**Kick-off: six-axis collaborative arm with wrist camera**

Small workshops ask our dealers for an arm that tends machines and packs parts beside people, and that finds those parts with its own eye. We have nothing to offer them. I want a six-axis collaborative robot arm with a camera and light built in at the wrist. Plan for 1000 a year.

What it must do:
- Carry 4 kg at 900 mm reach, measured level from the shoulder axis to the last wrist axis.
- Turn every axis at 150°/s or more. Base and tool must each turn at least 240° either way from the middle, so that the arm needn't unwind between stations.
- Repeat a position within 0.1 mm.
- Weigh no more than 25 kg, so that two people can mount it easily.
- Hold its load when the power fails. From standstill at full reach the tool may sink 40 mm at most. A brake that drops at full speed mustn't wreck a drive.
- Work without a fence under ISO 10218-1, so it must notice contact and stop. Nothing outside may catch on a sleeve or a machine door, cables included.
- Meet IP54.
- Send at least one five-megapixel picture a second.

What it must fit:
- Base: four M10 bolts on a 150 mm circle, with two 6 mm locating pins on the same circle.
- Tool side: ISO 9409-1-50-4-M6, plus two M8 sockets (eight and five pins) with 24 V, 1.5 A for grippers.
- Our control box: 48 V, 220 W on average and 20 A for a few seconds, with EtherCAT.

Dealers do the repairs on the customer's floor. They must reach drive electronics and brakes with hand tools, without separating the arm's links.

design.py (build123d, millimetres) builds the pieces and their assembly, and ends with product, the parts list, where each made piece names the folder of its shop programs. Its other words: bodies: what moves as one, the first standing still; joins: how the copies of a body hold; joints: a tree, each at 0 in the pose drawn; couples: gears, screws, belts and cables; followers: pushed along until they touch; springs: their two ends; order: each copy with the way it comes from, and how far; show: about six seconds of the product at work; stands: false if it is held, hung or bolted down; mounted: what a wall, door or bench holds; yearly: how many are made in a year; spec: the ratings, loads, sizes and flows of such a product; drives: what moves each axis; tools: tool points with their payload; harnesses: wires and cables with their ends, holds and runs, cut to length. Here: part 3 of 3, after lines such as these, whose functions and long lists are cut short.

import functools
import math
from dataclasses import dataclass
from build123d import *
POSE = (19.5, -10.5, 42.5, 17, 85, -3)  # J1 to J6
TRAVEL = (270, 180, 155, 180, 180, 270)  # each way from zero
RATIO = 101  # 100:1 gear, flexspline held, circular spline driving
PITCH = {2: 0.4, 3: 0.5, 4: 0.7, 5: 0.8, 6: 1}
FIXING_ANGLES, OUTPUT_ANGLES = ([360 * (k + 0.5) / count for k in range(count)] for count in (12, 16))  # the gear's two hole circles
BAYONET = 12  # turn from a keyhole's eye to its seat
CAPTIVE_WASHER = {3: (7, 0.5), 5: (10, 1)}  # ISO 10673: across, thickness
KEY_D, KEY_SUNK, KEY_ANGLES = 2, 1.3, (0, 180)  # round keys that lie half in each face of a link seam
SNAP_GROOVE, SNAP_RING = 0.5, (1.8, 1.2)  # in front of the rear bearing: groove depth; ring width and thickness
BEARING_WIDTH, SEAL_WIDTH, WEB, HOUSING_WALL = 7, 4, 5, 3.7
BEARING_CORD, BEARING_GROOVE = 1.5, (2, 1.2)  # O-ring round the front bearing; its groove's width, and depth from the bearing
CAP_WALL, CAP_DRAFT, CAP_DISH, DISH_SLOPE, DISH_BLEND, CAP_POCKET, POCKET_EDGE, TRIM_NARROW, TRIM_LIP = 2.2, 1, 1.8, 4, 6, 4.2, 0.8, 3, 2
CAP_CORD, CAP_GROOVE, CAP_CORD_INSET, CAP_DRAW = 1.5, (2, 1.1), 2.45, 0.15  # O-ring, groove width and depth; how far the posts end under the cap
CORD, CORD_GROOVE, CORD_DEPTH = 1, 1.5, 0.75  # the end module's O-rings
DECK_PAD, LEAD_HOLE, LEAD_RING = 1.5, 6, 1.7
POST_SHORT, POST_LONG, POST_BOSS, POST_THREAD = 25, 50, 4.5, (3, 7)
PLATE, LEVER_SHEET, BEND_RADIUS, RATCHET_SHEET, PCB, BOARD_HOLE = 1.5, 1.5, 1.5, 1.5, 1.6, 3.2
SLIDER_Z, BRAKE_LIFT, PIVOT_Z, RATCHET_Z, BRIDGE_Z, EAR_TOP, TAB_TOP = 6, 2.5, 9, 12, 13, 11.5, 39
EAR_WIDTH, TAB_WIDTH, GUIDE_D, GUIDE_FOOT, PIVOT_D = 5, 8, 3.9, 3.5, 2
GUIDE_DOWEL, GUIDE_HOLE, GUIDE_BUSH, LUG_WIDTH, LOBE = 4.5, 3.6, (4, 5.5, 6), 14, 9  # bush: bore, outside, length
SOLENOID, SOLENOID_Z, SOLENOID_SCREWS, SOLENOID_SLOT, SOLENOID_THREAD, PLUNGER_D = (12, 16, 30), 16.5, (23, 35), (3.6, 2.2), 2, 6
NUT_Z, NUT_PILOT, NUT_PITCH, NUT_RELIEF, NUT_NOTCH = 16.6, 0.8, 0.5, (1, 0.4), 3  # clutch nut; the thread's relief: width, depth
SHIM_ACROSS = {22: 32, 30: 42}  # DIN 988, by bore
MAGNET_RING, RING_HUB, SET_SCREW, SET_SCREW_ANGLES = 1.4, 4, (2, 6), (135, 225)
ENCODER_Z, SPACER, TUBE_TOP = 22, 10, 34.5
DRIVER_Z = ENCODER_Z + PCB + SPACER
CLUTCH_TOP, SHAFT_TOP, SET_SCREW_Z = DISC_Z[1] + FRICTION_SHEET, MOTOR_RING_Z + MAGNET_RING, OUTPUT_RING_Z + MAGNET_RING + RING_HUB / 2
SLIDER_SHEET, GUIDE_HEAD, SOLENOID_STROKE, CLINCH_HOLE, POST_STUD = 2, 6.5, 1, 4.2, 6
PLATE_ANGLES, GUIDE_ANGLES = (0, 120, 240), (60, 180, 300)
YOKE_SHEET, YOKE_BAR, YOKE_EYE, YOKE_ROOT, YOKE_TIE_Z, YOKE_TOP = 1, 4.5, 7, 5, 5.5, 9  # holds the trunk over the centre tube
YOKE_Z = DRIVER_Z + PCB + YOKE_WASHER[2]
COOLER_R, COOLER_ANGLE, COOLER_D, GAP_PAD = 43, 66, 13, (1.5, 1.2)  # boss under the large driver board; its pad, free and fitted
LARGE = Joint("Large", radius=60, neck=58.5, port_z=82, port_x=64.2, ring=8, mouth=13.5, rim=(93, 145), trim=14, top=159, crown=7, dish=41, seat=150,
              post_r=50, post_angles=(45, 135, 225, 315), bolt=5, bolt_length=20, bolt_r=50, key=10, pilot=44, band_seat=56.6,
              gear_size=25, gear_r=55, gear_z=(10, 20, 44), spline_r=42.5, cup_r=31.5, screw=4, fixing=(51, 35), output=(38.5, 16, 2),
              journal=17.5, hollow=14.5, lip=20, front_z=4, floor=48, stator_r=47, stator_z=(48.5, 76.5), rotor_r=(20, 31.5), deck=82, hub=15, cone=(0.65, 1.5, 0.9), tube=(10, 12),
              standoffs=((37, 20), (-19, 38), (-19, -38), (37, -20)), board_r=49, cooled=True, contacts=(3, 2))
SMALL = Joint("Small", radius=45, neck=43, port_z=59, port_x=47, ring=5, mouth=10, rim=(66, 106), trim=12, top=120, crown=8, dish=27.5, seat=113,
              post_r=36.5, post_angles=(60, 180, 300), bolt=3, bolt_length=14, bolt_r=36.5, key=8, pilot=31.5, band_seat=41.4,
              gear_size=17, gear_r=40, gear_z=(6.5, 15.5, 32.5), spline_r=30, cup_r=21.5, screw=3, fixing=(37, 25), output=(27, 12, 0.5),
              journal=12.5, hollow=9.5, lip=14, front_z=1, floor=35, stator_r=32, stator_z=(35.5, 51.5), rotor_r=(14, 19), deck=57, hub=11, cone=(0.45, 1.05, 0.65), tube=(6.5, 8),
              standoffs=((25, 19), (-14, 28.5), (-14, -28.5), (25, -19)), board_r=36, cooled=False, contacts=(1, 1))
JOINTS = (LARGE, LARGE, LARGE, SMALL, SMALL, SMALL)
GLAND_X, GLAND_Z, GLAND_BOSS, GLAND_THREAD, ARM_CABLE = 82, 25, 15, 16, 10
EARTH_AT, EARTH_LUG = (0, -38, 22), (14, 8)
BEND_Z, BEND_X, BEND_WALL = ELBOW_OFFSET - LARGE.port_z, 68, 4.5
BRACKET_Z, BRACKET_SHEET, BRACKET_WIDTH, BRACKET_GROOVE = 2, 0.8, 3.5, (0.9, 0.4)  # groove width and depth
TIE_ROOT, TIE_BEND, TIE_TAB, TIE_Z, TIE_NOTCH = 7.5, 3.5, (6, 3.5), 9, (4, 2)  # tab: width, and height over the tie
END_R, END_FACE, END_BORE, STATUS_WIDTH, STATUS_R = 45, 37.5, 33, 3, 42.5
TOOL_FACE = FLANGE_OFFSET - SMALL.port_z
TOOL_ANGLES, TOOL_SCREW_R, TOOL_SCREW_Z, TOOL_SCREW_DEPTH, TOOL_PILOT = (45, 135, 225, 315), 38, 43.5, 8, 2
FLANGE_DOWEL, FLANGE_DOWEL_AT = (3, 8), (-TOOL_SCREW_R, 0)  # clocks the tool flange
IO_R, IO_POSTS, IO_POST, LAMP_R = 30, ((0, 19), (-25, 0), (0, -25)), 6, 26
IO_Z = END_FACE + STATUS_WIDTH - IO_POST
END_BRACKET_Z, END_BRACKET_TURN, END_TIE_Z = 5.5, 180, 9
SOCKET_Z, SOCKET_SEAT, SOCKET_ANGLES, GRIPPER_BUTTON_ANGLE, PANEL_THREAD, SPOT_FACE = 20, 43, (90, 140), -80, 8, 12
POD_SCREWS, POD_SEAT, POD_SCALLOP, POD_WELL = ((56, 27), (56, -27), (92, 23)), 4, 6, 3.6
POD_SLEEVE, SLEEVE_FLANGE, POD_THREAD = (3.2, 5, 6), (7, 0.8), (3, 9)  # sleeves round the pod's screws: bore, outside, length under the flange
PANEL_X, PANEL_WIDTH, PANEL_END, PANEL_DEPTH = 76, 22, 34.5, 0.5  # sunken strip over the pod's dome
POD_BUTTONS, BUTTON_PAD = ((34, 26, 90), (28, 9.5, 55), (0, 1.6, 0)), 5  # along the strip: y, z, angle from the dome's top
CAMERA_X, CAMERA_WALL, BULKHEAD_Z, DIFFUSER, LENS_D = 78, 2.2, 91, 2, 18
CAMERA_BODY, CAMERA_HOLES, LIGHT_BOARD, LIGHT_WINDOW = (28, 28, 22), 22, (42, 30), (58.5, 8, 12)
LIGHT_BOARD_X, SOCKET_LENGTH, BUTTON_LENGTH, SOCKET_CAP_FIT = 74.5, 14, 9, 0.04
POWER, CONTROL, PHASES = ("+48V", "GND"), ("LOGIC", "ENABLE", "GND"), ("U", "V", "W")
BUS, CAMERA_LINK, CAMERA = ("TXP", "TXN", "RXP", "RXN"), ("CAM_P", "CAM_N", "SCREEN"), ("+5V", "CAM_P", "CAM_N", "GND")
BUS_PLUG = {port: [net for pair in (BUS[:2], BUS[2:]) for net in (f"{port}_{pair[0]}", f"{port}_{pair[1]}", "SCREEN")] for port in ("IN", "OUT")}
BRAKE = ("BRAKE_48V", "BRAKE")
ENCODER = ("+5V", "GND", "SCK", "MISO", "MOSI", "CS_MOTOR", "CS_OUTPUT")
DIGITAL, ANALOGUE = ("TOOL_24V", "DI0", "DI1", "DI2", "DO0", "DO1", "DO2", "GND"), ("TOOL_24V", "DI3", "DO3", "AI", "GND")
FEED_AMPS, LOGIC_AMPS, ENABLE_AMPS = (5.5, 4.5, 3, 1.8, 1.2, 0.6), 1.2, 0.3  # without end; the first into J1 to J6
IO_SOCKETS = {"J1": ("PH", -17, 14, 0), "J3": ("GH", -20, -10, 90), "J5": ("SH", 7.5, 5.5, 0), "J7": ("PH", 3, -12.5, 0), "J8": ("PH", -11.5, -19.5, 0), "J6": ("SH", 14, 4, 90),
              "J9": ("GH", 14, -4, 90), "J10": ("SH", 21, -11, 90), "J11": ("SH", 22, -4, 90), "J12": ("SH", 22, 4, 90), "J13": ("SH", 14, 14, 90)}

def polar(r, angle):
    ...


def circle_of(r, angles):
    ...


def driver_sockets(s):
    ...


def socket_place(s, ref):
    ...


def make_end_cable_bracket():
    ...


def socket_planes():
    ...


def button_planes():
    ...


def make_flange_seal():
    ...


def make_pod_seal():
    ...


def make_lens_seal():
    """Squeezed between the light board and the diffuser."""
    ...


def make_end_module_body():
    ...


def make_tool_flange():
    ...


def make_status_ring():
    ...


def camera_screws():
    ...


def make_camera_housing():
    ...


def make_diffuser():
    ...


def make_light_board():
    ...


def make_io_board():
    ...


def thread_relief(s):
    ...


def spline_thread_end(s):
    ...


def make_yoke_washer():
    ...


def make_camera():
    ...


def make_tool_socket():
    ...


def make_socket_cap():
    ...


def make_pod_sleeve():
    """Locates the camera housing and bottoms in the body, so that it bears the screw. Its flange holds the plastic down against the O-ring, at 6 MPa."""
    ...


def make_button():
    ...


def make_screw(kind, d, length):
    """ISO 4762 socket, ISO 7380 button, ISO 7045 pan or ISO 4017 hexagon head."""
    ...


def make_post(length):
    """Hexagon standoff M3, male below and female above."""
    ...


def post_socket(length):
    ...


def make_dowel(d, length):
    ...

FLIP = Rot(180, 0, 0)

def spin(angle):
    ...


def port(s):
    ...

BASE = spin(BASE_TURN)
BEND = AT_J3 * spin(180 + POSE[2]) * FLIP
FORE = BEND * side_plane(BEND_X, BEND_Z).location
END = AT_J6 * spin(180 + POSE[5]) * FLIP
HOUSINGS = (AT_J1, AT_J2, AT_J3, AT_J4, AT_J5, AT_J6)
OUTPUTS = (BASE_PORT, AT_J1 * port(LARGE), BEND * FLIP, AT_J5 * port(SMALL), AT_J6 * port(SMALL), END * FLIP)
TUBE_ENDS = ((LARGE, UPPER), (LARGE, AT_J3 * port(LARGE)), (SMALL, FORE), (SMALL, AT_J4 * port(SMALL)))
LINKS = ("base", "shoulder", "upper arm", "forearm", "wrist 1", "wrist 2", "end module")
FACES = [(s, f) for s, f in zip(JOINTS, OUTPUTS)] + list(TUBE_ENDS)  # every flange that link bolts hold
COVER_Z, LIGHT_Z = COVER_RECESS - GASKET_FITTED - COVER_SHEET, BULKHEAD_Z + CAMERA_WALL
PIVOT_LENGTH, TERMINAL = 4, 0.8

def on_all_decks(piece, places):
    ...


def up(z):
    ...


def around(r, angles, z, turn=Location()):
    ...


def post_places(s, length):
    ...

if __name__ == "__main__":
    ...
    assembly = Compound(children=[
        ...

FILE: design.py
        *on_all_decks(make_screw("ISO7380", 3, 6), lambda s: [Pos(x, y, DRIVER_Z + PCB) for x, y in s.standoffs if x > 0]),  # Board screw
        *on_all_decks(make_yoke_washer(), lambda s: [Pos(x, y, DRIVER_Z + PCB) for x, y in s.standoffs if x < 0]),  # Yoke washer
        *on_all_decks(make_screw("ISO7380", 3, 8), lambda s: [Pos(x, y, YOKE_Z + YOKE_SHEET) for x, y in s.standoffs if x < 0]),  # Yoke screw
        *on_all_decks(make_post(POST_SHORT), lambda s: post_places(s, POST_SHORT)),  # Short cap post
        *on_all_decks(make_post(POST_LONG), lambda s: post_places(s, POST_LONG)),  # Long cap post
        *on_all_decks(make_screw("ISO7380", 3, 6), lambda s: around(s.post_r, s.post_angles, s.seat + CAP_WALL - s.deck)),  # Cap screw
        END * make_end_module_body(),  # End module body-1
        END * make_tool_flange(),  # Tool flange-1
        END * up(END_FACE) * make_status_ring(),  # Status ring-1
        *[END * p * make_screw("ISO4762", 4, 12) for p in around(TOOL_SCREW_R, TOOL_ANGLES, TOOL_SCREW_Z)],  # Tool flange screw
        END * up(IO_Z) * FLIP * make_io_board(),  # IO board-1
        *[END * Pos(x, y, IO_Z + IO_POST) * FLIP * make_post(IO_POST) for x, y in IO_POSTS],  # IO spacer
        *[END * Pos(x, y, IO_Z - PCB) * FLIP * make_screw("ISO7380", 3, 6) for x, y in IO_POSTS],  # IO screw
        END * socket_planes()[0].location * make_tool_socket(),  # Digital socket-1
        END * socket_planes()[1].location * make_tool_socket(),  # Analogue socket-1
        *[END * p.location * make_socket_cap() for p in socket_planes()],  # Socket cap
        END * up(END_BRACKET_Z) * spin(END_BRACKET_TURN) * make_end_cable_bracket(),  # End cable bracket-1
        END * Pos(*FLANGE_DOWEL_AT, END_FACE - FLANGE_DOWEL[1] / 2) * make_dowel(*FLANGE_DOWEL),  # Flange dowel-1
        *[END * Pos(x, y, END_FACE + POD_SEAT - POD_SLEEVE[2]) * make_pod_sleeve() for x, y in POD_SCREWS],  # Pod sleeve
        *[END * p.location * make_button() for p in button_planes()],  # Button
        END * make_camera_housing(),  # Camera housing-1
        *[END * Pos(x, y, END_FACE + POD_SEAT + SLEEVE_FLANGE[1]) * make_screw("ISO4762", 3, 12) for x, y in POD_SCREWS],  # Pod screw
        END * Pos(CAMERA_X, 0, BULKHEAD_Z) * make_camera(),  # Camera-1
        END * up(LIGHT_Z) * make_light_board(),  # Light board-1
        *[END * Pos(x, y, LIGHT_Z + PCB) * make_screw("ISO7045", 2, 8) for x, y in camera_screws()],  # Camera screw
        END * make_diffuser(),  # Diffuser-1
        END * make_flange_seal(),  # Flange seal-1
        END * make_pod_seal(),  # Pod seal-1
        END * Pos(CAMERA_X, 0) * make_lens_seal(),  # Lens seal-1
    ])


# ================================================================ the product
def at(frame, x=0, y=0, z=0):
    return [round(v, 4) for v in (frame * Pos(x, y, z)).position]


def way(frame, x=0, y=0, z=1):
    return [round(v, 7) for v in ((frame * Pos(x, y, z)).position - frame.position).normalized()]


def copies(name, count, first=0):
    return [f"{name}-{first + n + 1}" for n in range(count)]


def own(k, name):
    """Joint k's copy of a piece that comes in two sizes."""
    return f"{JOINTS[k].name} {name}-{k % 3 + 1}"


def several(k, name, count):
    return copies(f"{JOINTS[k].name} {name}", count, k % 3 * count)


def shared(k, name, count=1):
    """Joint k's copies of a piece that both sizes use; count may depend on the size."""
    counts = [count(s) if callable(count) else count for s in JOINTS]
    return copies(name, counts[k], sum(counts[:k]))


def cap_posts(k):
    return [c for name, length in (("Short", POST_SHORT), ("Long", POST_LONG)) for c in shared(k, f"{name} cap post", lambda s: len(post_places(s, length)))]


def cap_screws(k):
    return shared(k, "Cap screw", lambda s: len(s.post_angles))


def gap_pads(k):
    return shared(k, "Gap pad", lambda s: int(s.cooled))


def tube_bolts(s, end):
    return copies(f"{s.name} link bolt", 8, 8 * (3 + end))


def thread(d, frame, length, male=False, pitch=None):
    """A thread that runs down the frame's Z."""
    return {"male": male, "d": d, "pitch": pitch or PITCH[d], "from": at(frame), "to": at(frame, z=-length)}


def made(name, material, finish, **more):
    return {name: {"folder": name.lower().replace(" ", "_"), "material": material, "finish": finish, **more}}


def sealing_screw(kind, d, length):
    """For holes that lie inside an O-ring."""
    return {"bought": f"sealing screw, {kind} head, M{d} x {length}, with an O-ring under the head", "material": "stainless steel 304", "finish": "stainless steel",
            "threads": [thread(d, Location(), length, True)]}

def post_unit(length):
    return {"bought": f"hexagon standoff M3 x {length}, male-female", "material": "brass C360", "finish": "nickel", "grams": round(0.18 * length, 1),
            "threads": [thread(3, Location(), POST_STUD, True), thread(3, up(length), post_socket(length))]}


DARK, LIGHT, CAST, BAR = "#525254 paint", "#b3b3b2 paint", "aluminium A356", "aluminium 6061-T6"  # the castings leave the foundry in T6 temper
WEAR_STEEL = "wear steel 450 HB"  # hard as sold, so the stop pin's seat bears its blows and stays as reamed
PLATE_STEEL = "structural steel S355"  # the cold-forming grade, S355MC: it bends, and keeps its grip on the guide pins under those blows
# Rated: the motor's torque x 101 x 0.72; peak: the gear's repeated peak. Level at full reach with 4 kg, J2 bears 114 Nm.
RATINGS = {LARGE: dict(rated=120, peak=204, speed=180), SMALL: dict(rated=31, peak=54, speed=225)}
MOTORS = {LARGE: "48 V 520 W, 1.65 Nm rated at 9.7 A, 3.3 Nm peak", SMALL: "48 V 165 W, 0.42 Nm rated, 0.9 Nm peak"}
GEARS = {LARGE: "high-torque series: 87 Nm at 2000 rpm, 140 average, 204 peak, 369 momentary", SMALL: "39 Nm average, 54 peak, 110 momentary"}
# The two disc springs work on the flat of their curve, so 0.3 of wear costs a tenth of the force. The shim is chosen on the bench, for a slip torque within a tenth.
CLUTCH_NEWTONS = {LARGE: 345, SMALL: 105}
SPRING_UNIT = {"material": "spring steel", "finish": "blackened steel", "flexible": True}
GRAMS = {LARGE: dict(hat=620, spline=560, wave=310, stator=590, rotor=320, ring=14, cone=2.4, shim=2.7, magnet=4.5), SMALL: dict(hat=230, spline=210, wave=100, stator=175, rotor=42, ring=11, cone=1.3, shim=3.3, magnet=3.5)}


def joint_pieces(s):
    n, grams, steel = s.name, GRAMS[s], {"material": "steel", "finish": "steel"}
    gear = {"bought": f"strain wave reducer, hat type, size {s.gear_size}, 100:1, hollow shaft, with crossed roller bearing, {GEARS[s]}", **steel}
    motor = {"bought": f"frameless brushless motor {2 * s.stator_r:g} x {s.stator_z[1] - s.stator_z[0]:g}, {MOTORS[s]}", "material": "steel"}
    bearing = {"bought": f"ball bearing 680{s.journal / 2.5:g}-2RS {2 * s.journal:g} x {2 * s.race:g} x {BEARING_WIDTH}", "grams": grams["ring"], **steel}
    magnet = f"magnetic encoder ring on a steel back, axial, {2 * s.magnet_r[0]:g} x {2 * s.magnet_r[1]:g} x {MAGNET_RING}"
    taps = [thread(s.screw, p, spline_thread_end(s) - s.gear_z[0]) for p in around(s.output[0], OUTPUT_ANGLES, s.gear_z[0], FLIP)]
    return {
        **made(f"{n} housing", CAST, DARK), **made(f"{n} cap", "PC-ABS", "#4c4d50 plastic"), **made(f"{n} trim ring", "PC-ABS", "#c9cbd1 plastic"),
        **made(f"{n} band", "rubber NBR", "#4a4b4e rubber"), **made(f"{n} tube band", "rubber NBR", "#4a4b4e rubber"), **made(f"{n} dust ring", "acetal (POM)", "white plastic", flexible=True),
        **made(f"{n} ring hub", BAR, "aluminium"), **made(f"{n} clutch nut", BAR, "aluminium", threads=[thread(2 * s.nut_r, up(SHAFT_TOP), SHAFT_TOP - NUT_Z - NUT_PILOT, pitch=NUT_PITCH)]),
        **made(f"{n} rotor shaft", "steel C45", "blackened steel", threads=[thread(2 * s.nut_r, up(s.deck + SHAFT_TOP), s.deck + SHAFT_TOP - thread_relief(s)[1], True, NUT_PITCH)]),
        **made(f"{n} output flange", BAR, "aluminium"), **made(f"{n} centre tube", BAR, "aluminium"), **made(f"{n} bearing plate", BAR, "aluminium"),
        **made(f"{n} ring plate", PLATE_STEEL, "zinc steel"), **made(f"{n} sliding plate", WEAR_STEEL, "blackened steel"),
        **made(f"{n} brake lever", "steel DC01", "zinc steel"), **made(f"{n} ratchet", "steel C45", "blackened steel"),
        **made(f"{n} cable bracket", "stainless spring steel 301", "stainless steel", flexible=True),
        **made(f"{n} friction disc", "phosphor bronze", "bronze"), **made(f"{n} cable yoke", "stainless steel 304", "stainless steel"),
        **made(f"{n} driver board", "FR4", "green plastic"), **made(f"{n} encoder board", "FR4", "green plastic"),
        f"{n} flexspline": {**gear, "grams": grams["hat"]},
        f"{n} circular spline": {**gear, "grams": grams["spline"], "threads": taps},
        f"{n} wave generator": {**gear, "grams": grams["wave"]},
        f"{n} stator": {**motor, "finish": "copper", "grams": grams["stator"]},
        f"{n} rotor": {**motor, "finish": "nickel", "grams": grams["rotor"]},
        f"{n} bearing inner ring": bearing,
        f"{n} bearing outer ring": bearing,
        f"{n} bearing spring": {"bought": f"wave spring washer for bore {2 * s.race:g}, free height 1.5", **SPRING_UNIT, "grams": 1},
        f"{n} bearing seal": {"bought": f"O-ring NBR {2 * s.race:g} x {BEARING_CORD}", "material": "rubber NBR", "finish": "black rubber", "grams": 0.3},
        f"{n} shaft seal": {"bought": f"rotary shaft seal {2 * s.lip:g} x {2 * s.race:g} x {SEAL_WIDTH}", "material": "rubber NBR", "finish": "black rubber", "grams": 4},
        f"{n} motor magnet ring": {"bought": f"{magnet}, motor side", "material": "steel", "finish": "blackened steel", "grams": grams["magnet"]},
        f"{n} output magnet ring": {"bought": f"{magnet}, absolute nonius", "material": "steel", "finish": "blackened steel", "grams": grams["magnet"]},
        f"{n} snap ring": {"bought": f"snap ring for bore {2 * s.race:g} x {SNAP_RING[1]}", **SPRING_UNIT, "grams": 2},
        f"{n} disc spring": {"bought": f"disc spring {2 * s.clutch_r:g} x {2 * s.hub + 0.4:g} x {s.cone[0]}, free height {s.cone[1]}, {CLUTCH_NEWTONS[s]} N as fitted", **SPRING_UNIT, "grams": grams["cone"]},
        f"{n} clutch shim": {"bought": f"shim ring DIN 988 {2 * s.hub:g} x {SHIM_ACROSS[2 * s.hub]} x {s.shim:g}", **steel, "grams": grams["shim"]},
        f"{n} cap seal": {"bought": f"O-ring NBR, cord {CAP_CORD}, for the {n.lower()} cap", "material": "rubber NBR", "finish": "black rubber", "grams": 0.7},
        f"{n} gear screw": {"bought": f"ISO4762 M{s.screw}x{s.fixing[1]}"},
        f"{n} flange screw": {"bought": f"ISO4762 M{s.screw}x{s.output[1]}"},
        f"{n} link key": {"bought": f"hardened dowel pin ISO 8734 {KEY_D} x {s.key}", **steel, "grams": 0.2},
        f"{n} link bolt": {"bought": f"hexagon screw with captive washer, ISO 10644, M{s.bolt} x {s.bolt_length}, class 10.9", "material": "steel", "finish": "zinc steel",
                           "threads": [thread(s.bolt, Location(), s.bolt_length - CAPTIVE_WASHER[s.bolt][1], True)]}}


# Through the lever, the springs and the plate's weight ask 2.9 N of the solenoid as it starts and 4.6 N seated; the released pin clears the ratchet by 1.
SOLENOID_UNIT = {"bought": "open-frame push solenoid 12 x 16 x 30, plunger 6, 48 V; 12 W pull-in, 6 N at 1 mm; 1.5 W holding, 7.5 N seated", "material": "steel", "finish": "zinc steel"}
PANEL_UNIT = {"material": "brass C360", "finish": "nickel", "grams": 5}
# Gear and flange screws are class 12.9, link bolts 10.9. Every screw that clamps metal, but the earth screw, goes in with medium thread locker.
# Link faces get a film of flange sealant. Their bolts are tightened with an open-ended torque wrench, M5 to 9 Nm and M3 to 2 Nm: 220 and 150 MPa under the washers.
# The gear's two faces, on the output flange and on the bearing plate, get a closed bead of the same sealant inside their screws. The bearing seals go in greased.
pieces = {
    **made("Base", CAST, "#a4a9b4 paint"), **made("Base cover", "aluminium 5052-H32", "aluminium"), **made("Upper arm", CAST, DARK), **made("Forearm", CAST, DARK),
    **made("Elbow bend", CAST, "#a4a9b4 paint"), **made("Tool flange", BAR, "aluminium"), **made("Status ring", "PC", "clear"),
    **made("End module body", CAST, LIGHT, threads=[thread(PANEL_THREAD, p.location, BUTTON_PAD, pitch=1) for p in socket_planes() + button_planes()]),
    **made("Camera housing", "PC-ABS", LIGHT), **made("Diffuser", "acrylic", "white plastic"), **made("IO board", "FR4", "green plastic"), **made("Light board", "FR4", "white plastic"),
    **made("Base gasket", "rubber NBR", "black rubber"), **made("Guide pin", "bolt steel 23MnB4", "steel"), **made("Brake spring", "spring steel", "steel"),
    **made("End cable bracket", "stainless spring steel 301", "stainless steel", flexible=True), **made("Stop pin", "case-hardening steel 16MnCr5", "steel", set=True),
    **joint_pieces(LARGE), **joint_pieces(SMALL),
    "Solenoid": {**SOLENOID_UNIT, "grams": 24, "threads": [thread(2, Pos(-SOLENOID[0] / 2, 0, z - SOLENOID_Z) * Rot(0, -90, 0), SOLENOID_THREAD) for z in SOLENOID_SCREWS]},
    "Solenoid plunger": {**SOLENOID_UNIT, "grams": 6},
    "Guide bush": {"bought": "wrapped bush with PTFE lining, ISO 3547 {} x {} x {}".format(*GUIDE_BUSH), "material": "bronze", "finish": "bronze", "grams": 0.5},
    "Gap pad": {"bought": f"self-adhesive thermal gap pad {COOLER_D} x {GAP_PAD[0]}, 6 W/mK", "material": "silicone", "finish": "grey rubber", "grams": 0.6},
    "Flange dowel": {"bought": "ISO2338 {}x{}".format(*FLANGE_DOWEL)}, "Set screw": {"bought": "ISO4026 M{}x{}".format(*SET_SCREW)},
    "Pod sleeve": {"bought": "headed compression limiter {} x {} x {}, head {} x {}".format(*POD_SLEEVE, *SLEEVE_FLANGE), "material": "stainless steel 304", "finish": "stainless steel", "grams": 0.7},
    "Socket cap": {"bought": "push-in dust cap for an M8 socket", "material": "PP", "finish": "black plastic", "grams": 0.4},
    "Pivot pin": {"bought": f"ISO2338 {PIVOT_D}x{PIVOT_LENGTH}"},
    "Clinch standoff": {"bought": f"STANDOFF M3x{ENCODER_Z}"}, "Board spacer": post_unit(SPACER), "IO spacer": post_unit(IO_POST),
    "Short cap post": post_unit(POST_SHORT), "Long cap post": post_unit(POST_LONG),
    **{name: {"bought": "ISO7380 M3x6"} for name in ("Brake screw", "Board screw", "IO screw")},
    "Yoke washer": {"bought": "ISO7089 M3"}, "Yoke screw": {"bought": "ISO7380 M3x8"},
    "Cover screw": {"bought": "ISO7380 M3x8"}, "Earth screw": {"bought": "ISO7380 M4x8"}, "Solenoid screw": {"bought": "ISO7045 M2x3"}, "Camera screw": {"bought": "ISO7045 M2x8"},
    "Cap screw": sealing_screw("button", 3, 6), "Tool flange screw": sealing_screw("socket", 4, 12), "Pod screw": sealing_screw("socket", 3, 12),
    "Cable gland": {"bought": f"cable gland M{GLAND_THREAD} x 1.5, IP68, for cables of 5 to 10", "material": "nylon PA6", "finish": "black plastic", "grams": 7,
                    "threads": [thread(GLAND_THREAD, Location(), 8, True, 1.5)]},
    **{f"{name} socket": {"bought": f"M8 panel socket with seal, {pins} pins, 30 V 1.5 A", **PANEL_UNIT, "threads": [thread(PANEL_THREAD, Location(), SOCKET_LENGTH, True, 1)]}
       for name, pins in (("Digital", 8), ("Analogue", 5))},
    **{f"{name} seal": {"bought": f"O-ring NBR {bore} x {CORD}", "material": "rubber NBR", "finish": "black rubber", "grams": 0.2} for name, bore in (("Flange", 86), ("Pod", 68))},
    "Lens seal": {"bought": "silicone sealing ring 17.5 x 22 x 4", "material": "silicone", "finish": "black rubber", "grams": 0.6},
    "Button": {"bought": "sealed metal push button M8, 24 V 50 mA", **PANEL_UNIT, "threads": [thread(PANEL_THREAD, Location(), BUTTON_LENGTH, True, 1)]},
    "Camera": {"bought": "Ethernet camera module, 100BASE-T1, 5 megapixels, autofocus, JPEG or raw stills, 5 V 1.5 W", "material": "ABS", "finish": "black plastic", "grams": 32,
               "threads": [thread(2, Pos(x - CAMERA_X, y), 6) for x, y in camera_screws()]}}

bodies = {link: [] for link in LINKS}
bodies["base"] += ["Base-1", "Base gasket-1", "Base cover-1", "Cable gland-1", "Earth screw-1", *copies("Cover screw", 4)]
bodies["upper arm"] += ["Upper arm-1"]
bodies["forearm"] += ["Elbow bend-1", "Forearm-1"]
bodies["end module"] += ["End module body-1", "Tool flange-1", "Status ring-1", "IO board-1", "Digital socket-1", "Analogue socket-1", "Camera housing-1", "Camera-1", "Light board-1",
                         "Diffuser-1", *copies("Tool flange screw", 4), *copies("IO spacer", 3), *copies("IO screw", 3), *copies("Button", 4), *copies("Pod screw", 3),
                         *copies("Camera screw", 4), "Flange seal-1", "Pod seal-1", "Lens seal-1", "End cable bracket-1", "Flange dowel-1", *copies("Pod sleeve", 3), *copies("Socket cap", 2)]
joins = [["Status ring-1", "Tool flange-1", "glue"], ["End cable bracket-1", "End module body-1", "snap"], ["Flange dowel-1", "End module body-1", "press"],
         ["Socket cap-1", "Digital socket-1", "press"], ["Socket cap-2", "Analogue socket-1", "press"], *[[c, "Camera housing-1", "glue"] for c in copies("Pod sleeve", 3)],
         ["Diffuser-1", "Camera housing-1", "glue"]]
for s, link, tube in ((LARGE, "upper arm", "Upper arm-1"), (SMALL, "forearm", "Forearm-1")):
    bodies[link] += [*tube_bolts(s, 0), *tube_bolts(s, 1), *copies(f"{s.name} link key", 4, 6), *copies(f"{s.name} tube band", 2), *copies(f"{s.name} cable bracket", 2)]
    joins += [[bracket, tube, "snap"] for bracket in copies(f"{s.name} cable bracket", 2)] + [[key, tube, "glue"] for key in copies(f"{s.name} link key", 4, 6)]

joints, couples, followers, springs, drives = [], [], [], [], []
for k, (s, frame) in enumerate(zip(JOINTS, HOUSINGS)):
    name, deck = f"J{k + 1}", frame * up(s.deck)
    rides = k < 2  # the first two housings ride on their own outputs
    case, output = LINKS[k + rides], LINKS[k + 1 - rides]
    rotor, clutch, plunger, lever, slider = (f"{name} {part}" for part in ("rotor", "slip clutch", "plunger", "brake lever", "brake plate"))
    inner, outer, (solenoid,), (rod,), (stop_pin,) = several(k, "bearing inner ring", 2), several(k, "bearing outer ring", 2), *(shared(k, n) for n in ("Solenoid", "Solenoid plunger", "Stop pin"))
    bodies[case] += [own(k, n) for n in ("housing", "cap", "trim ring", "cap seal", "band", "dust ring", "flexspline", "bearing plate", "shaft seal", "stator", "ring plate",
                                         "driver board", "encoder board", "snap ring", "cable yoke")]
    bodies[case] += [outer[1], solenoid, *several(k, "gear screw", len(FIXING_ANGLES)), *cap_posts(k), *cap_screws(k), *gap_pads(k)]
    bodies[case] += [c for n, count in (("Guide pin", 3), ("Brake spring", 3), ("Pivot pin", 2), ("Solenoid screw", 2), ("Brake screw", 3), ("Clinch standoff", 4),
                                        ("Board spacer", 4), ("Board screw", 2), ("Yoke washer", 2), ("Yoke screw", 2)) for c in shared(k, n, count)]
    bodies[output] += [own(k, n) for n in ("output flange", "circular spline", "centre tube", "ring hub", "output magnet ring", "bearing spring", "bearing seal")]
    bodies[output] += [outer[0], *several(k, "link key", 2), *several(k, "flange screw", len(OUTPUT_ANGLES)), *several(k, "link bolt", 8), *shared(k, "Set screw", 2)]
    bodies[rotor] = [own(k, n) for n in ("wave generator", "rotor shaft", "rotor", "clutch shim", "clutch nut", "motor magnet ring")]
    bodies[rotor] += [*inner, *several(k, "friction disc", 2), *several(k, "disc spring", 2)]
    bodies |= {clutch: [own(k, "ratchet")], plunger: [rod], lever: [own(k, "brake lever")], slider: [own(k, "sliding plate"), stop_pin, *shared(k, "Guide bush", 3)]}
    joins += [[own(k, a), own(k, b), how] for a, b, how in (
        ("stator", "housing", "glue"), ("rotor", "rotor shaft", "glue"), ("rotor shaft", "wave generator", "press"), ("centre tube", "output flange", "press"),
        ("shaft seal", "bearing plate", "press"), ("motor magnet ring", "clutch nut", "glue"), ("output magnet ring", "ring hub", "glue"), ("trim ring", "cap", "glue"),
        ("band", "housing", "press"))]  # the band's bead grips the housing; its rebate shuts the dust ring in, and its rib keys it
    joins += [[c, own(k, "ring plate"), "press"] for n, count in (("Guide pin", 3), ("Pivot pin", 2), ("Clinch standoff", 4)) for c in shared(k, n, count)]
    joins += [[stop_pin, own(k, "sliding plate"), "stake"], *[[c, own(k, "sliding plate"), "press"] for c in shared(k, "Guide bush", 3)], [outer[1], own(k, "bearing plate"), "press"],
              *[[ring, own(k, "wave generator"), "press"] for ring in inner]]
    joins += [[key, own(k, "output flange"), "glue"] for key in several(k, "link key", 2)] + [[pad, own(k, "housing"), "glue"] for pad in gap_pads(k)]
    swing = math.degrees(math.atan2(BRAKE_LIFT, -s.pivot_x))
    joints += [
        {"name": name, "type": "hinge", "on": LINKS[k], "moves": LINKS[k + 1], "at": at(frame), "axis": way(frame), "range": [-TRAVEL[k] - POSE[k], TRAVEL[k] - POSE[k]]},
        {"name": rotor, "type": "hinge", "on": case, "moves": rotor, "at": at(frame), "axis": way(frame)},
        {"name": clutch, "type": "hinge", "on": rotor, "moves": clutch, "at": at(deck, z=RATCHET_Z), "axis": way(frame), "holds_by": [several(k, "friction disc", 2)[1], own(k, "ratchet")]},
        {"name": plunger, "type": "slide", "on": case, "moves": plunger, "at": at(deck, s.solenoid_x, 0, SOLENOID_Z), "axis": way(frame), "range": [0, SOLENOID_STROKE]},
        {"name": lever, "type": "hinge", "on": case, "moves": lever, "at": at(deck, s.pivot_x, 0, PIVOT_Z), "axis": way(frame, 0, -1, 0), "range": [0, swing]},
        {"name": slider, "type": "slide", "on": case, "moves": slider, "at": at(deck, z=SLIDER_Z), "axis": way(frame), "range": [0, BRAKE_LIFT]}]
    couples += [{"follows": rotor, "drive": name, "ratio": -RATIO if rides else RATIO, "between": [own(k, "wave generator"), own(k, "circular spline")], "unit": True}]
    followers += [{"joint": lever, "between": [own(k, "brake lever"), rod], "toward": 1}, {"joint": slider, "between": [own(k, "sliding plate"), own(k, "brake lever")], "toward": 1}]
    springs += [{"copy": c, "from": [case, at(deck, x, y, PLATE)], "to": [slider, at(deck, x, y, SLIDER_Z)]}
                for c, (x, y) in zip(shared(k, "Brake spring", 3), circle_of(s.guide_r, GUIDE_ANGLES))]
    drives += [{"joint": name, "by": [own(k, "stator"), own(k, "rotor")], **RATINGS[s], "brake": True},
               {"joint": plunger, "by": [solenoid, rod], "rated": 7.5, "peak": 12, "speed": 50}]


def put(names, frame=None, x=0, y=0, z=1, travel=60, **more):
    names = [names] if isinstance(names, str) else names
    return {"put": names, **({"from": way(frame, x, y, z), "travel": travel} if frame else {}), **more}


def group(name, *steps):
    return {"group": name, "steps": list(steps)}


def bayonet(name, n, side=1):
    """The keyholes of face n drop over the started link bolts and turn home; side -1 if the bolts' piece is the one that moves.
    Two keys go into the seam with retaining compound, which takes up their play, and the bolts are tightened."""
    s, face = FACES[n]
    keys = copies(f"{s.name} link key", 2, 2 * sum(size is s for size, _ in FACES[:n]))
    return [put(name, face, z=side, travel=40, turn={"at": at(face), "axis": way(face), "angle": -side * BAYONET}),
            *[put(key, face, *polar(1, angle), 0, s.key + 4) for key, angle in zip(keys, KEY_ANGLES)]]


def build_joint(k):
    """The brake is set on the bench: with a 0.5 feeler under the guide bushes, the powered solenoid is slid down its slots until the plate lies on it, and screwed tight.
    Ring hub and clutch nut unscrew, which frees encoder board, clutch, brake, output flange and gear in turn."""
    s, f, name = JOINTS[k], HOUSINGS[k], f"J{k + 1}"
    inner, outer = several(k, "bearing inner ring", 2), several(k, "bearing outer ring", 2)
    above, below = (functools.partial(put, frame=f, z=z, travel=s.top) for z in (1, -1))
    pivots, discs, cones = shared(k, "Pivot pin", 2), several(k, "friction disc", 2), several(k, "disc spring", 2)
    return [
        group(f"{name} bearing plate", put(own(k, "bearing plate")), below([inner[1], outer[1]]), below(own(k, "snap ring")), below(own(k, "shaft seal"))),
        group(f"{name} motor shaft", put(own(k, "rotor shaft")), above(own(k, "rotor"))),
        group(f"{name} gear", put([own(k, n) for n in ("flexspline", "circular spline", "wave generator")]), above(f"@{name} bearing plate"), above(f"@{name} motor shaft"),
              below([inner[0], outer[0]])),
        group(f"{name} flange", put(own(k, "output flange")), below(own(k, "centre tube")), above(own(k, "bearing spring")), put(own(k, "bearing seal"), in_place="opened")),
        group(f"{name} sliding plate", put(own(k, "sliding plate")), above(shared(k, "Stop pin")), above(shared(k, "Guide bush", 3))),
        group(f"{name} motor ring", put(own(k, "clutch nut")), above(own(k, "motor magnet ring"))),
        group(f"{name} output ring", put(own(k, "ring hub")), below(own(k, "output magnet ring"))),
        group(f"{name} brake", put(own(k, "ring plate")), below(shared(k, "Clinch standoff", 4)), above(shared(k, "Brake spring", 3)), above(f"@{name} sliding plate"),
              above(shared(k, "Guide pin", 3)), above(own(k, "brake lever")), put(pivots[0], f, 0, 1, 0, 20), put(pivots[1], f, 0, -1, 0, 20),
              above(shared(k, "Solenoid") + shared(k, "Solenoid plunger")), put(shared(k, "Solenoid screw", 2), f, -1, 0, 0, 20)),
        group(name, put(own(k, "housing")), below(own(k, "stator")), below(f"@{name} gear"), below(several(k, "gear screw", len(FIXING_ANGLES))),
              below(f"@{name} flange"), below(several(k, "flange screw", len(OUTPUT_ANGLES))), above(f"@{name} brake"), above(shared(k, "Brake screw", 3)),
              above(discs[0]), above(own(k, "ratchet")), above(discs[1]), *map(above, cones), above(own(k, "clutch shim")), above(f"@{name} motor ring"),
              above(own(k, "encoder board")), above(f"@{name} output ring"), *[put(c, f, *polar(1, a), 0, 10) for c, a in zip(shared(k, "Set screw", 2), SET_SCREW_ANGLES)],
              above(shared(k, "Board spacer", 4) + gap_pads(k)),
              above(own(k, "driver board")), above(shared(k, "Board screw", 2)), above(shared(k, "Yoke washer", 2)), above(own(k, "cable yoke")), above(shared(k, "Yoke screw", 2)), above(cap_posts(k)),
              put(PORT_BOLTS[k], f * port(s)))]


PORT_BOLTS = (several(1, "link bolt", 8), tube_bolts(LARGE, 0), tube_bolts(LARGE, 1), tube_bolts(SMALL, 1), several(3, "link bolt", 8), several(4, "link bolt", 8))


def build_tube(name, s):
    """A cable bracket is squeezed shut like a circlip, and opens in its groove."""
    return group(f"{name} tube", put(f"{name}-1"), *[put(bracket, in_place="opened") for bracket in copies(f"{s.name} cable bracket", 2)])


order = [
    put("Base-1"), put("Cable gland-1", BASE, 1, 0, 0), put("Earth screw-1", BASE, z=-1), put(several(0, "link bolt", 8), BASE),
    *build_joint(0), *bayonet("@J1", 0),
    *build_joint(1), *bayonet("@J2", 1),
    build_tube("Upper arm", LARGE), *bayonet("@Upper arm tube", 6),
    *build_joint(2), *bayonet("@J3", 7, -1),
    group("bend", put("Elbow bend-1"), put(several(2, "link bolt", 8), OUTPUTS[2]), put(tube_bolts(SMALL, 0), FORE)), *bayonet("@bend", 2, -1),
    build_tube("Forearm", SMALL), *bayonet("@Forearm tube", 8),
    *build_joint(3), *bayonet("@J4", 9, -1),
    *build_joint(4), *bayonet("@J5", 3, -1),
    *build_joint(5), *bayonet("@J6", 4, -1),
    group("tool side", put("Tool flange-1"), *[put(c, END, z=-1) for c in ("Status ring-1", copies("IO spacer", 3), "IO board-1", copies("IO screw", 3))]),
    group("camera", put("Camera housing-1"), put(copies("Pod sleeve", 3), END, travel=80), put("Camera-1", END, z=-1, travel=80), *[put(c, END) for c in ("Light board-1", copies("Camera screw", 4), "Lens seal-1", "Diffuser-1")]),
    group("tool end", put("End module body-1"), put(several(5, "link bolt", 8), OUTPUTS[5]), put("End cable bracket-1", in_place="opened"), put("Flange dowel-1", END),
          *[put(c, END * p.location, travel=30) for c, p in zip(["Digital socket-1", "Analogue socket-1", *copies("Button", 4), *copies("Socket cap", 2)], socket_planes() + button_planes() + socket_planes())],
          *[put(c, END) for c in ("Flange seal-1", "@tool side", copies("Tool flange screw", 4), "Pod seal-1", "@camera")], put(copies("Pod screw", 3), END, travel=80)),
    *bayonet("@tool end", 5, -1),
    put("Base gasket-1", BASE, z=-1), put("Base cover-1", BASE, z=-1), put(copies("Cover screw", 4), BASE, z=-1)]
# The bands wait on their links, clear of the spanner, and are now stretched over their seats by hand.
# The split dust rings are first spread by hand and spring shut on their lands; each band's rib goes into its ring's split.
order += [put(f"{s.name} tube band-{n % 2 + 1}", in_place="opened") for n, (s, _) in enumerate(TUBE_ENDS)]
for k, frame in enumerate(HOUSINGS):
    order += [put(own(k, "dust ring"), in_place="opened"), put(own(k, "band"), in_place="opened"),
              group(f"J{k + 1} cap", put(own(k, "cap")), put(own(k, "trim ring"), frame, z=-1), put(own(k, "cap seal"), frame, z=-1)),
              put(f"@J{k + 1} cap", frame, travel=70), put(cap_screws(k), frame, travel=30)]

# ================================================================ wiring
# The control box feeds three 48 V lines over one return, and they run from driver board to driver board:
#   motors, 5.5 A without end, behind a 6 A time-lag breaker and a precharged contactor, with the braking resistor on the arm's side of it. For seconds the drives may take 20 A in all:
#     up to J3 each pole has three AWG20 on three 9 A contacts, 7.2 A each in the return. The wrist may take 7.5 A of it, on one AWG18;
#   enable, AWG24, behind a 1 A fuse and a relay of its own: gate drivers and brake solenoids, which are released one after another;
#   logic, AWG24, behind a 1.6 A fuse and never switched by a stop: controllers, encoders, bus, camera and tool.
# A stop slows the joints under power; after 0.5 s at most, or at once on a fault, contactor and relay open. A falling arm can feed only the motor line, so the brakes always drop.
# The joints twist the trunk by up to 2250 degrees a metre (J6; J1 1900, J4 and J5 1750), so all data go in micro-twinax, which bears 2500: 100 ohms, AWG36, with a served screen.
# Its cores are crimped with an AWG30 filler, under shrink sleeve. EtherCAT runs from board to board in two of them.
# The third is the camera's single-pair Ethernet, which passes each board between two sockets: 2.5 dB with a 3 m lead, of 4.9 allowed.
# Both links are coupled by capacitors, so the drop along the return doesn't reach them. Protective earth ends on the base.
# Each driver board: three half bridges (motor, J7; on the large one two 10 A contacts and two AWG18 a phase, for 9.7 A rated and 16.5 A at the joint's peak);
# a low-side switch (brake solenoid, J8, 0.24 A to pull in, then pulsed; 0.5 A fuse); 12 V 0.6 A for the gates; 5 V 0.6 A for both encoders (J9) and for the 3.3 V of controller and bus.
# IO board: 24 V for the tool sockets (J7, J8; 1.5 A behind a 2 A fuse), the camera's light (J9) and the red, green and blue status lamps; inputs for the four buttons (J10 to J13); 5 V 0.3 A for the camera (J6).
COLOURS = ("white", "brown", "green", "yellow", "grey", "pink", "blue", "red")
PAIR, PAIR_COLOURS = {"kind": "3x0.013 twinax FEP robot cable", "d": 0.8}, (("yellow", "orange", "grey"), ("white", "blue", "grey"), ("green", "white", "grey"))
PAIRS = (("bus", 1, BUS_PLUG["IN"][:3]), ("bus", 4, BUS_PLUG["IN"][3:]), ("camera", 1, CAMERA_LINK))  # line, first pin, nets
FEED_GAUGE, MOTOR_LEADS = {LARGE: 20, SMALL: 18}, {LARGE: (18, 4.85), SMALL: (22, 3.5)}  # a motor's lead: gauge, amps
LINES = {"in": {"power": "J1", "control": "J5", "bus": "J3", "camera": "J10"}, "out": {"power": "J2", "control": "J6", "bus": "J4", "camera": "J11"}}
IO_LINES = {"control": "J1", "bus": "J3", "camera": "J5"}
ARCH = {"Mini-Fit": 28, "VH": 21, "PH": 17, "GH": 17, "SH": 14}  # a branch's height over the board
# Free lengths: of the trunks' branches as power, control, bus, camera; then of trunks and leads.
BRANCHES = {"Large in tube": (62, 45, 42, 35), "Large out port": (70, 39, 48, 35), "Large in port": (80, 50, 60, 40), "Large out tube": (62, 39, 48, 45),
            "Small in port": (60, 41, 47, 32), "Small out tube": (42, 34, 39, 35), "IO": (30, 30, 18)}
CUT = {"outside": 106, "jacket": 37, "earth": 65, "J1": 220, "J2": 190, "Large port": 70, "upper arm": 295, "J3": 240, "forearm": 290, "Small port": 65, "wrist": 160, "J6": 120,
       "Large motor": 88, "Large brake": 33, "Large encoders": 70, "Small motor": 80, "Small brake": 27, "Small encoders": 50,
       "Digital": 26, "Analogue": 22, "Button 1": 75, "Button 2": 75, "Button 3": 70, "Button 4": 26, "camera": 110, "light": 120}


def singles(k):
    """The wires that feed board k, as line, pin, net, size, amps."""
    logic = ("control", 1, "LOGIC", "AWG24 orange", LOGIC_AMPS)
    if k == len(JOINTS):
        return [logic, ("control", 3, "GND", "AWG24 black", LOGIC_AMPS)]
    s, poles = JOINTS[k], {"+48V": ("red", FEED_AMPS[k]), "GND": ("black", FEED_AMPS[k] + LOGIC_AMPS + ENABLE_AMPS)}
    return [logic, ("control", 2, "ENABLE", "AWG24 violet", ENABLE_AMPS),
            *[("power", n + 1, net, f"AWG{FEED_GAUGE[s]} {poles[net][0]}", round(poles[net][1] / s.contacts[0], 2)) for n, net in enumerate(s.feed_plug)]]


def trunk_wiring(k, source):
    """source gives the end, pin and net at which a conductor starts."""
    wires = [[net, "{}.{}".format(*source(line, pin, net)), f"in {line}.{pin}", f"{size} PTFE flex", amps] for line, pin, net, size, amps in singles(k)]
    cables = []
    for (line, first, nets), colours in zip(PAIRS, PAIR_COLOURS):
        starts = [source(line, first + n, net) for n, net in enumerate(nets)]
        cables += [{**PAIR, "from": starts[0][0], "to": f"in {line}",
                    "cores": [[f"{there}>" * (there != net) + net, str(pin), str(first + n), colours[n], 0.02] for n, (net, (_, pin, there)) in enumerate(zip(nets, starts))]}]
    return {"wires": wires, "cables": cables}


def io_side():
    """Ends, hold and branches where the last trunk meets the IO board."""
    over = lambda ref: at(END, IO_SOCKETS[ref][1] * 0.6, -IO_SOCKETS[ref][2] * 0.6, SOCKET_Z - 1)
    return ({f"in {line}": {"board": "IO board-1", "ref": ref} for line, ref in IO_LINES.items()},
            {"in": {"tie": "End cable bracket-1", "at": at(END, z=END_BRACKET_Z + END_TIE_Z), "along": way(END)}},
            [["in", length, over(ref), f"in {line}"] for length, (line, ref) in zip(BRANCHES["IO"], IO_LINES.items())])


def board_side(k, side):
    """Ends, hold and branches where a trunk meets driver board k: tied to the yoke over the centre tube, or in the notch over the port."""
    s, board, tube = JOINTS[k], own(k, "driver board"), (side == "in") == (k < 2)
    top, x = HOUSINGS[k] * up(s.deck + DRIVER_Z + PCB), 0 if tube else s.board_edge - 12
    if tube:
        hold = {"tie": own(k, "cable yoke"), "at": at(HOUSINGS[k], z=s.deck + YOKE_Z + YOKE_TIE_Z), "along": way(top)}
    else:
        hold = {"tie": board, "at": at(top, s.board_edge - 3, 0, 3), "along": way(top, 1, 0, 0)}
    over = lambda ref: [at(top, x + (socket_place(s, ref)[0] - x) * t, socket_place(s, ref)[1] * t, ARCH[driver_sockets(s)[ref][0]]) for t in (0.25, 0.8)]
    ends = {f"{side} {line}": {"board": board, "ref": ref, "keyed": "IN and OUT marker sleeves"} for line, ref in LINES[side].items()}
    lengths = BRANCHES[f"{s.name} {side} {'tube' if tube else 'port'}"]
    runs = [[side, length, *over(ref), end] for length, ref, end in zip(lengths, LINES[side].values(), ends)]
    if side == "out" and k == len(JOINTS) - 1:  # the motor line ends at J6
        del ends["out power"], runs[0]
    return ends, {side: hold}, runs


def down_tube(k):
    return [at(HOUSINGS[k], z=z) for z in (JOINTS[k].deck + TUBE_TOP - 10, 0)]


def up_port(k):
    s = JOINTS[k]
    return [at(HOUSINGS[k], s.board_edge + x, 0, z) for x, z in ((14, s.port_z + 6), (11, s.deck + ENCODER_Z), (8, s.deck + DRIVER_Z + 1))]


def bracket_tie(n):
    s, frame = TUBE_ENDS[n]
    return {"tie": f"{s.name} cable bracket-{n % 2 + 1}", "at": at(frame, z=BRACKET_Z + TIE_Z), "along": way(frame)}


def sleeved(*via):
    """The wires lie loose in a braided sleeve, which lets them twist and keeps them off the metal."""
    return {"via": list(via), "cover": "braid"}


def trunk(k, after, runs, holds=(), plugged=(None, None)):
    """From board k - 1 to board k."""
    sides = board_side(k - 1, "out"), board_side(k, "in") if k < len(JOINTS) else io_side()
    ends, ties = ({name: item | ({"after": step} if step else {}) for side, step in zip(sides, plugged) for name, item in side[n].items()} for n in (0, 1))
    beyond = lambda line, net: JOINTS[k - 1].feed_plug.index(net) - JOINTS[k].feed_plug.index(net) if line == "power" else 0  # from a six-pin plug to a two-pin one
    return {"name": f"Trunk {k}", "after": after, "ends": ends, "holds": ties | dict(holds), "runs": sides[0][2] + runs + sides[1][2],
            **trunk_wiring(k, lambda line, pin, net: (f"out {line}", pin + beyond(line, net), net.replace("IN_", "OUT_")))}


def lead(name, kind, after, unit, socket, points, nets, gauge, amps, colours=COLOURS, **run):
    """A unit's own wires, or a short lead, to a socket of a board."""
    return {"name": name, "after": after, "ends": {"unit": unit, "board": socket}, "runs": [{"via": ["unit", CUT[kind], *points, "board"], **run}],
            "wires": [[net, f"unit.{n + 1}", f"board.{n + 1}", f"AWG{gauge} {colours[n]} PTFE", amps] for n, net in enumerate(nets)]}


def tail(copy, frame, pitch):
    return {"on": copy, "by": "lead", "at": at(frame), "out": way(frame), "row": way(frame, 1, 0, 0), "pitch": pitch}


def stator_tail(k):
    """The leads stand in a ring under the deck's hole."""
    s, count = JOINTS[k], len(JOINTS[k].motor_plug)
    frame = HOUSINGS[k] * Pos(0, s.lead_y, s.stator_z[1])
    return tail(own(k, "stator"), frame, LEAD_RING) | {"pins": {str(n + 1): at(frame, *polar(LEAD_RING, 180 + 360 * n / count)) for n in range(count)}}


def arm_cable():
    ends, holds, branches = board_side(0, "in")
    ends = {name: end | {"fitted_in_place": True} for name, end in ends.items()}  # after the gland
    cores = [*singles(0), *[(line, first + n, net, f"AWG36 {colours[n]}", 0.02) for (line, first, nets), colours in zip(PAIRS, PAIR_COLOURS) for n, net in enumerate(nets)],
             ("earth", 1, "PE", "AWG18 green-yellow", 0)]
    inside = trunk_wiring(0, lambda line, pin, net: ("strip", [core[:2] for core in cores].index((line, pin)) + 1, net))
    return {"name": "Arm cable", "after": "@J1",
            "ends": ends | {"box": {"by": "open", "at": at(BASE, 195, 0, 7), "out": way(BASE, -1, 0, 0.45)}, "strip": {"by": "strip", "at": at(BASE, 55, 0, GLAND_Z), "along": way(BASE, 1, 0, 0)},
                            "earth": {"on": "Base-1", "by": "ring M4", "at": at(BASE, *EARTH_AT), "out": way(BASE, 0.5, 1, 0), "row": way(BASE, z=-1), "fitted_in_place": True}},
            "holds": holds | {"gland": {"by": "Cable gland-1", "at": at(BASE, GLAND_X + 10, 0, GLAND_Z), "along": way(BASE, 1, 0, 0)}},
            "runs": [["box", CUT["outside"], "gland", CUT["jacket"], "strip"], sleeved("strip", CUT["J1"], at(BASE, 22, 0, GLAND_Z + 3), at(BASE, 3, 0, 45), *down_tube(0)[::-1], "in"),
                     ["strip", CUT["earth"], at(BASE, 25, -8, EARTH_AT[2]), "earth"], *branches],
            "cables": [{"kind": f"{len(cores)}x0.05 screened hybrid cable", "d": ARM_CABLE, "from": "box", "to": "strip",  # the pairs keep their own screens in it
                        "cores": [[net, str(n + 1), str(n + 1), " ".join(size.split()[::-1]), amps] for n, (_, _, net, size, amps) in enumerate(cores)]}, *inside["cables"]],
            "wires": inside["wires"] + [["PE", f"strip.{len(cores)}", "earth.1", "AWG18 green-yellow PTFE flex", 0]]}

harnesses = [
    arm_cable(),
    trunk(1, "@J2", [sleeved("out", CUT["J2"], *up_port(0)[::-1], *down_tube(1)[::-1], "in")]),
    trunk(2, "Large cable bracket-2", [sleeved("out", CUT["Large port"], *up_port(1)[::-1], "low", CUT["upper arm"], "high", CUT["Large port"], *up_port(2), "in")],
          {"low": bracket_tie(0), "high": bracket_tie(1)}, ("@Upper arm tube", "@J3")),
    trunk(3, "Small cable bracket-2", [sleeved("out", CUT["J3"], *down_tube(2), at(BEND, 6, 0, 28), at(BEND, 30, 0, BEND_Z - 2), "low", CUT["forearm"], "high", CUT["Small port"], *up_port(3), "in")],
          {"low": bracket_tie(2), "high": bracket_tie(3)}, ("@Forearm tube", "@J4")),
    *[trunk(k, f"@J{k + 1}", [sleeved("out", CUT["wrist"], *down_tube(k - 1), *up_port(k), "in")]) for k in (4, 5)],
    trunk(6, "Pod screw-3", [sleeved("out", CUT["J6"], *down_tube(5), "in")], plugged=("@tool end", None))]
for k, (s, frame) in enumerate(zip(JOINTS, HOUSINGS)):
    deck, board, outside = frame * up(s.deck), own(k, "driver board"), s.board_r + 2.3
    socket = lambda ref: {"board": board, "ref": ref}
    harnesses += [
        lead(f"J{k + 1} motor", f"{s.name} motor", board, stator_tail(k), socket("J7") | {"fitted_in_place": True},
             [at(deck, 0, y, z) for y, z in ((s.lead_y, 3), (outside, ENCODER_Z - 2), (outside, DRIVER_Z + 17), (outside - 5, DRIVER_Z + 23))],
             s.motor_plug, *MOTOR_LEADS[s], [("red", "white", "black")[PHASES.index(net)] for net in s.motor_plug]),
        lead(f"J{k + 1} brake", f"{s.name} brake", board, tail(*shared(k, "Solenoid"), deck * Pos(s.solenoid_x - 3, -4.5, SOLENOID_Z + SOLENOID[2]), 1), socket("J8"),
             [at(deck, s.solenoid_x - 3, socket_place(s, "J8")[1] * 0.65, SOLENOID_Z + SOLENOID[2] + 6)], BRAKE, 28, 0.24, ("red", "blue")),
        lead(f"J{k + 1} encoders", f"{s.name} encoders", own(k, "encoder board"), {"board": own(k, "encoder board"), "ref": "J1"}, socket("J9") | {"after": board},
             [at(deck, *polar(r, 125), z) for r, z in ((outside - 1, ENCODER_Z + 7), (outside, DRIVER_Z + 4), (outside - 5, DRIVER_Z + 14))], ENCODER, 30, 0.1)]
for name, plane, ref, nets in zip(("Digital", "Analogue"), socket_planes(), ("J7", "J8"), (DIGITAL, ANALOGUE)):
    back = END * plane.location * up(-SOCKET_LENGTH) * FLIP * spin(90)
    harnesses += [lead(f"{name} socket", name, "Tool flange screw-4", tail(f"{name} socket-1", back, 0.9), {"board": "IO board-1", "ref": ref, "fitted_in_place": True},
                       [at(END, IO_SOCKETS[ref][1] - 2, 16, SOCKET_Z - 4)], nets, 26, 1.5)]
for n, (plane, ref) in enumerate(zip(button_planes(), ("J10", "J11", "J12", "J13"))):
    x, y = IO_SOCKETS[ref][1], -IO_SOCKETS[ref][2]
    points = [(PANEL_X - 6, y, 21), (50, 0.7 * y, 19), (x + 8, y, 19)] if n < len(POD_BUTTONS) else [(x - 2, y - 6, SOCKET_Z - 1)]
    harnesses += [lead(f"Button {n + 1}", f"Button {n + 1}", "Tool flange screw-4", tail(f"Button-{n + 1}", END * plane.location * up(-BUTTON_LENGTH) * FLIP, 2),
                       {"board": "IO board-1", "ref": ref, "keyed": "wire colour"}, [at(END, *p) for p in points], (f"KEY{n}", "GND"), 30, 0.01, (COLOURS[n], "black"))]
harnesses += [
    lead("Camera", "camera", "Pod screw-3", tail("Camera-1", END * Pos(CAMERA_X, 0, BULKHEAD_Z - CAMERA_BODY[2]) * FLIP * spin(90), 1), {"board": "IO board-1", "ref": "J6", "keyed": "marker sleeve"},
         [at(END, 72, -1, 35), at(END, 50, -1, 17), at(END, 24, -2, 16)], CAMERA, 28, 0.3, ("red", "white", "green", "black"), cover="twisted"),
    lead("Light", "light", "Light board-1", {"board": "Light board-1", "ref": "J1"}, {"board": "IO board-1", "ref": "J9", "after": "Pod screw-3"},
         [at(END, 59, 1, 35), at(END, 50, 1, 22), at(END, 24, 2, 16)], ("+24V", "LIGHT"), 28, 0.04, ("red", "blue"))]

product = {
    "name": "Six-axis collaborative robot arm with wrist camera (TM5-900 type)",
    "yearly": 1000,
    "pieces": pieces, "bodies": bodies, "joins": joins, "joints": joints, "couples": couples, "followers": followers, "springs": springs, "drives": drives,
    "tools": [{"on": "Tool flange-1", "at": at(END, z=TOOL_FACE), "payload_kg": 4}],
    "harnesses": harnesses,
    "order": order,
    "show": [{"move": {f"J{k + 1}": angle - POSE[k] for k, angle in enumerate(pose)}, "seconds": seconds} for pose, seconds in (
        ((0, 15, 90, 15, 90, 0), 1.2), ((0, 35, 95, 40, 90, 40), 0.8), ((0, 15, 90, 15, 90, 40), 0.7), ((130, 20, 80, 10, 60, 270), 1.5),
        ((130, 42, 80, 32, 90, 270), 0.8), (POSE, 1.6))],
    "stands": False, "mounted": ["Base-1"],
    "spec": {"grams": 22600, "volts": 48, "watts": 220, "ip": 54, "mates": [["Tool flange-1", "PCD 50"], ["Base-1", "PCD 150"]]}}
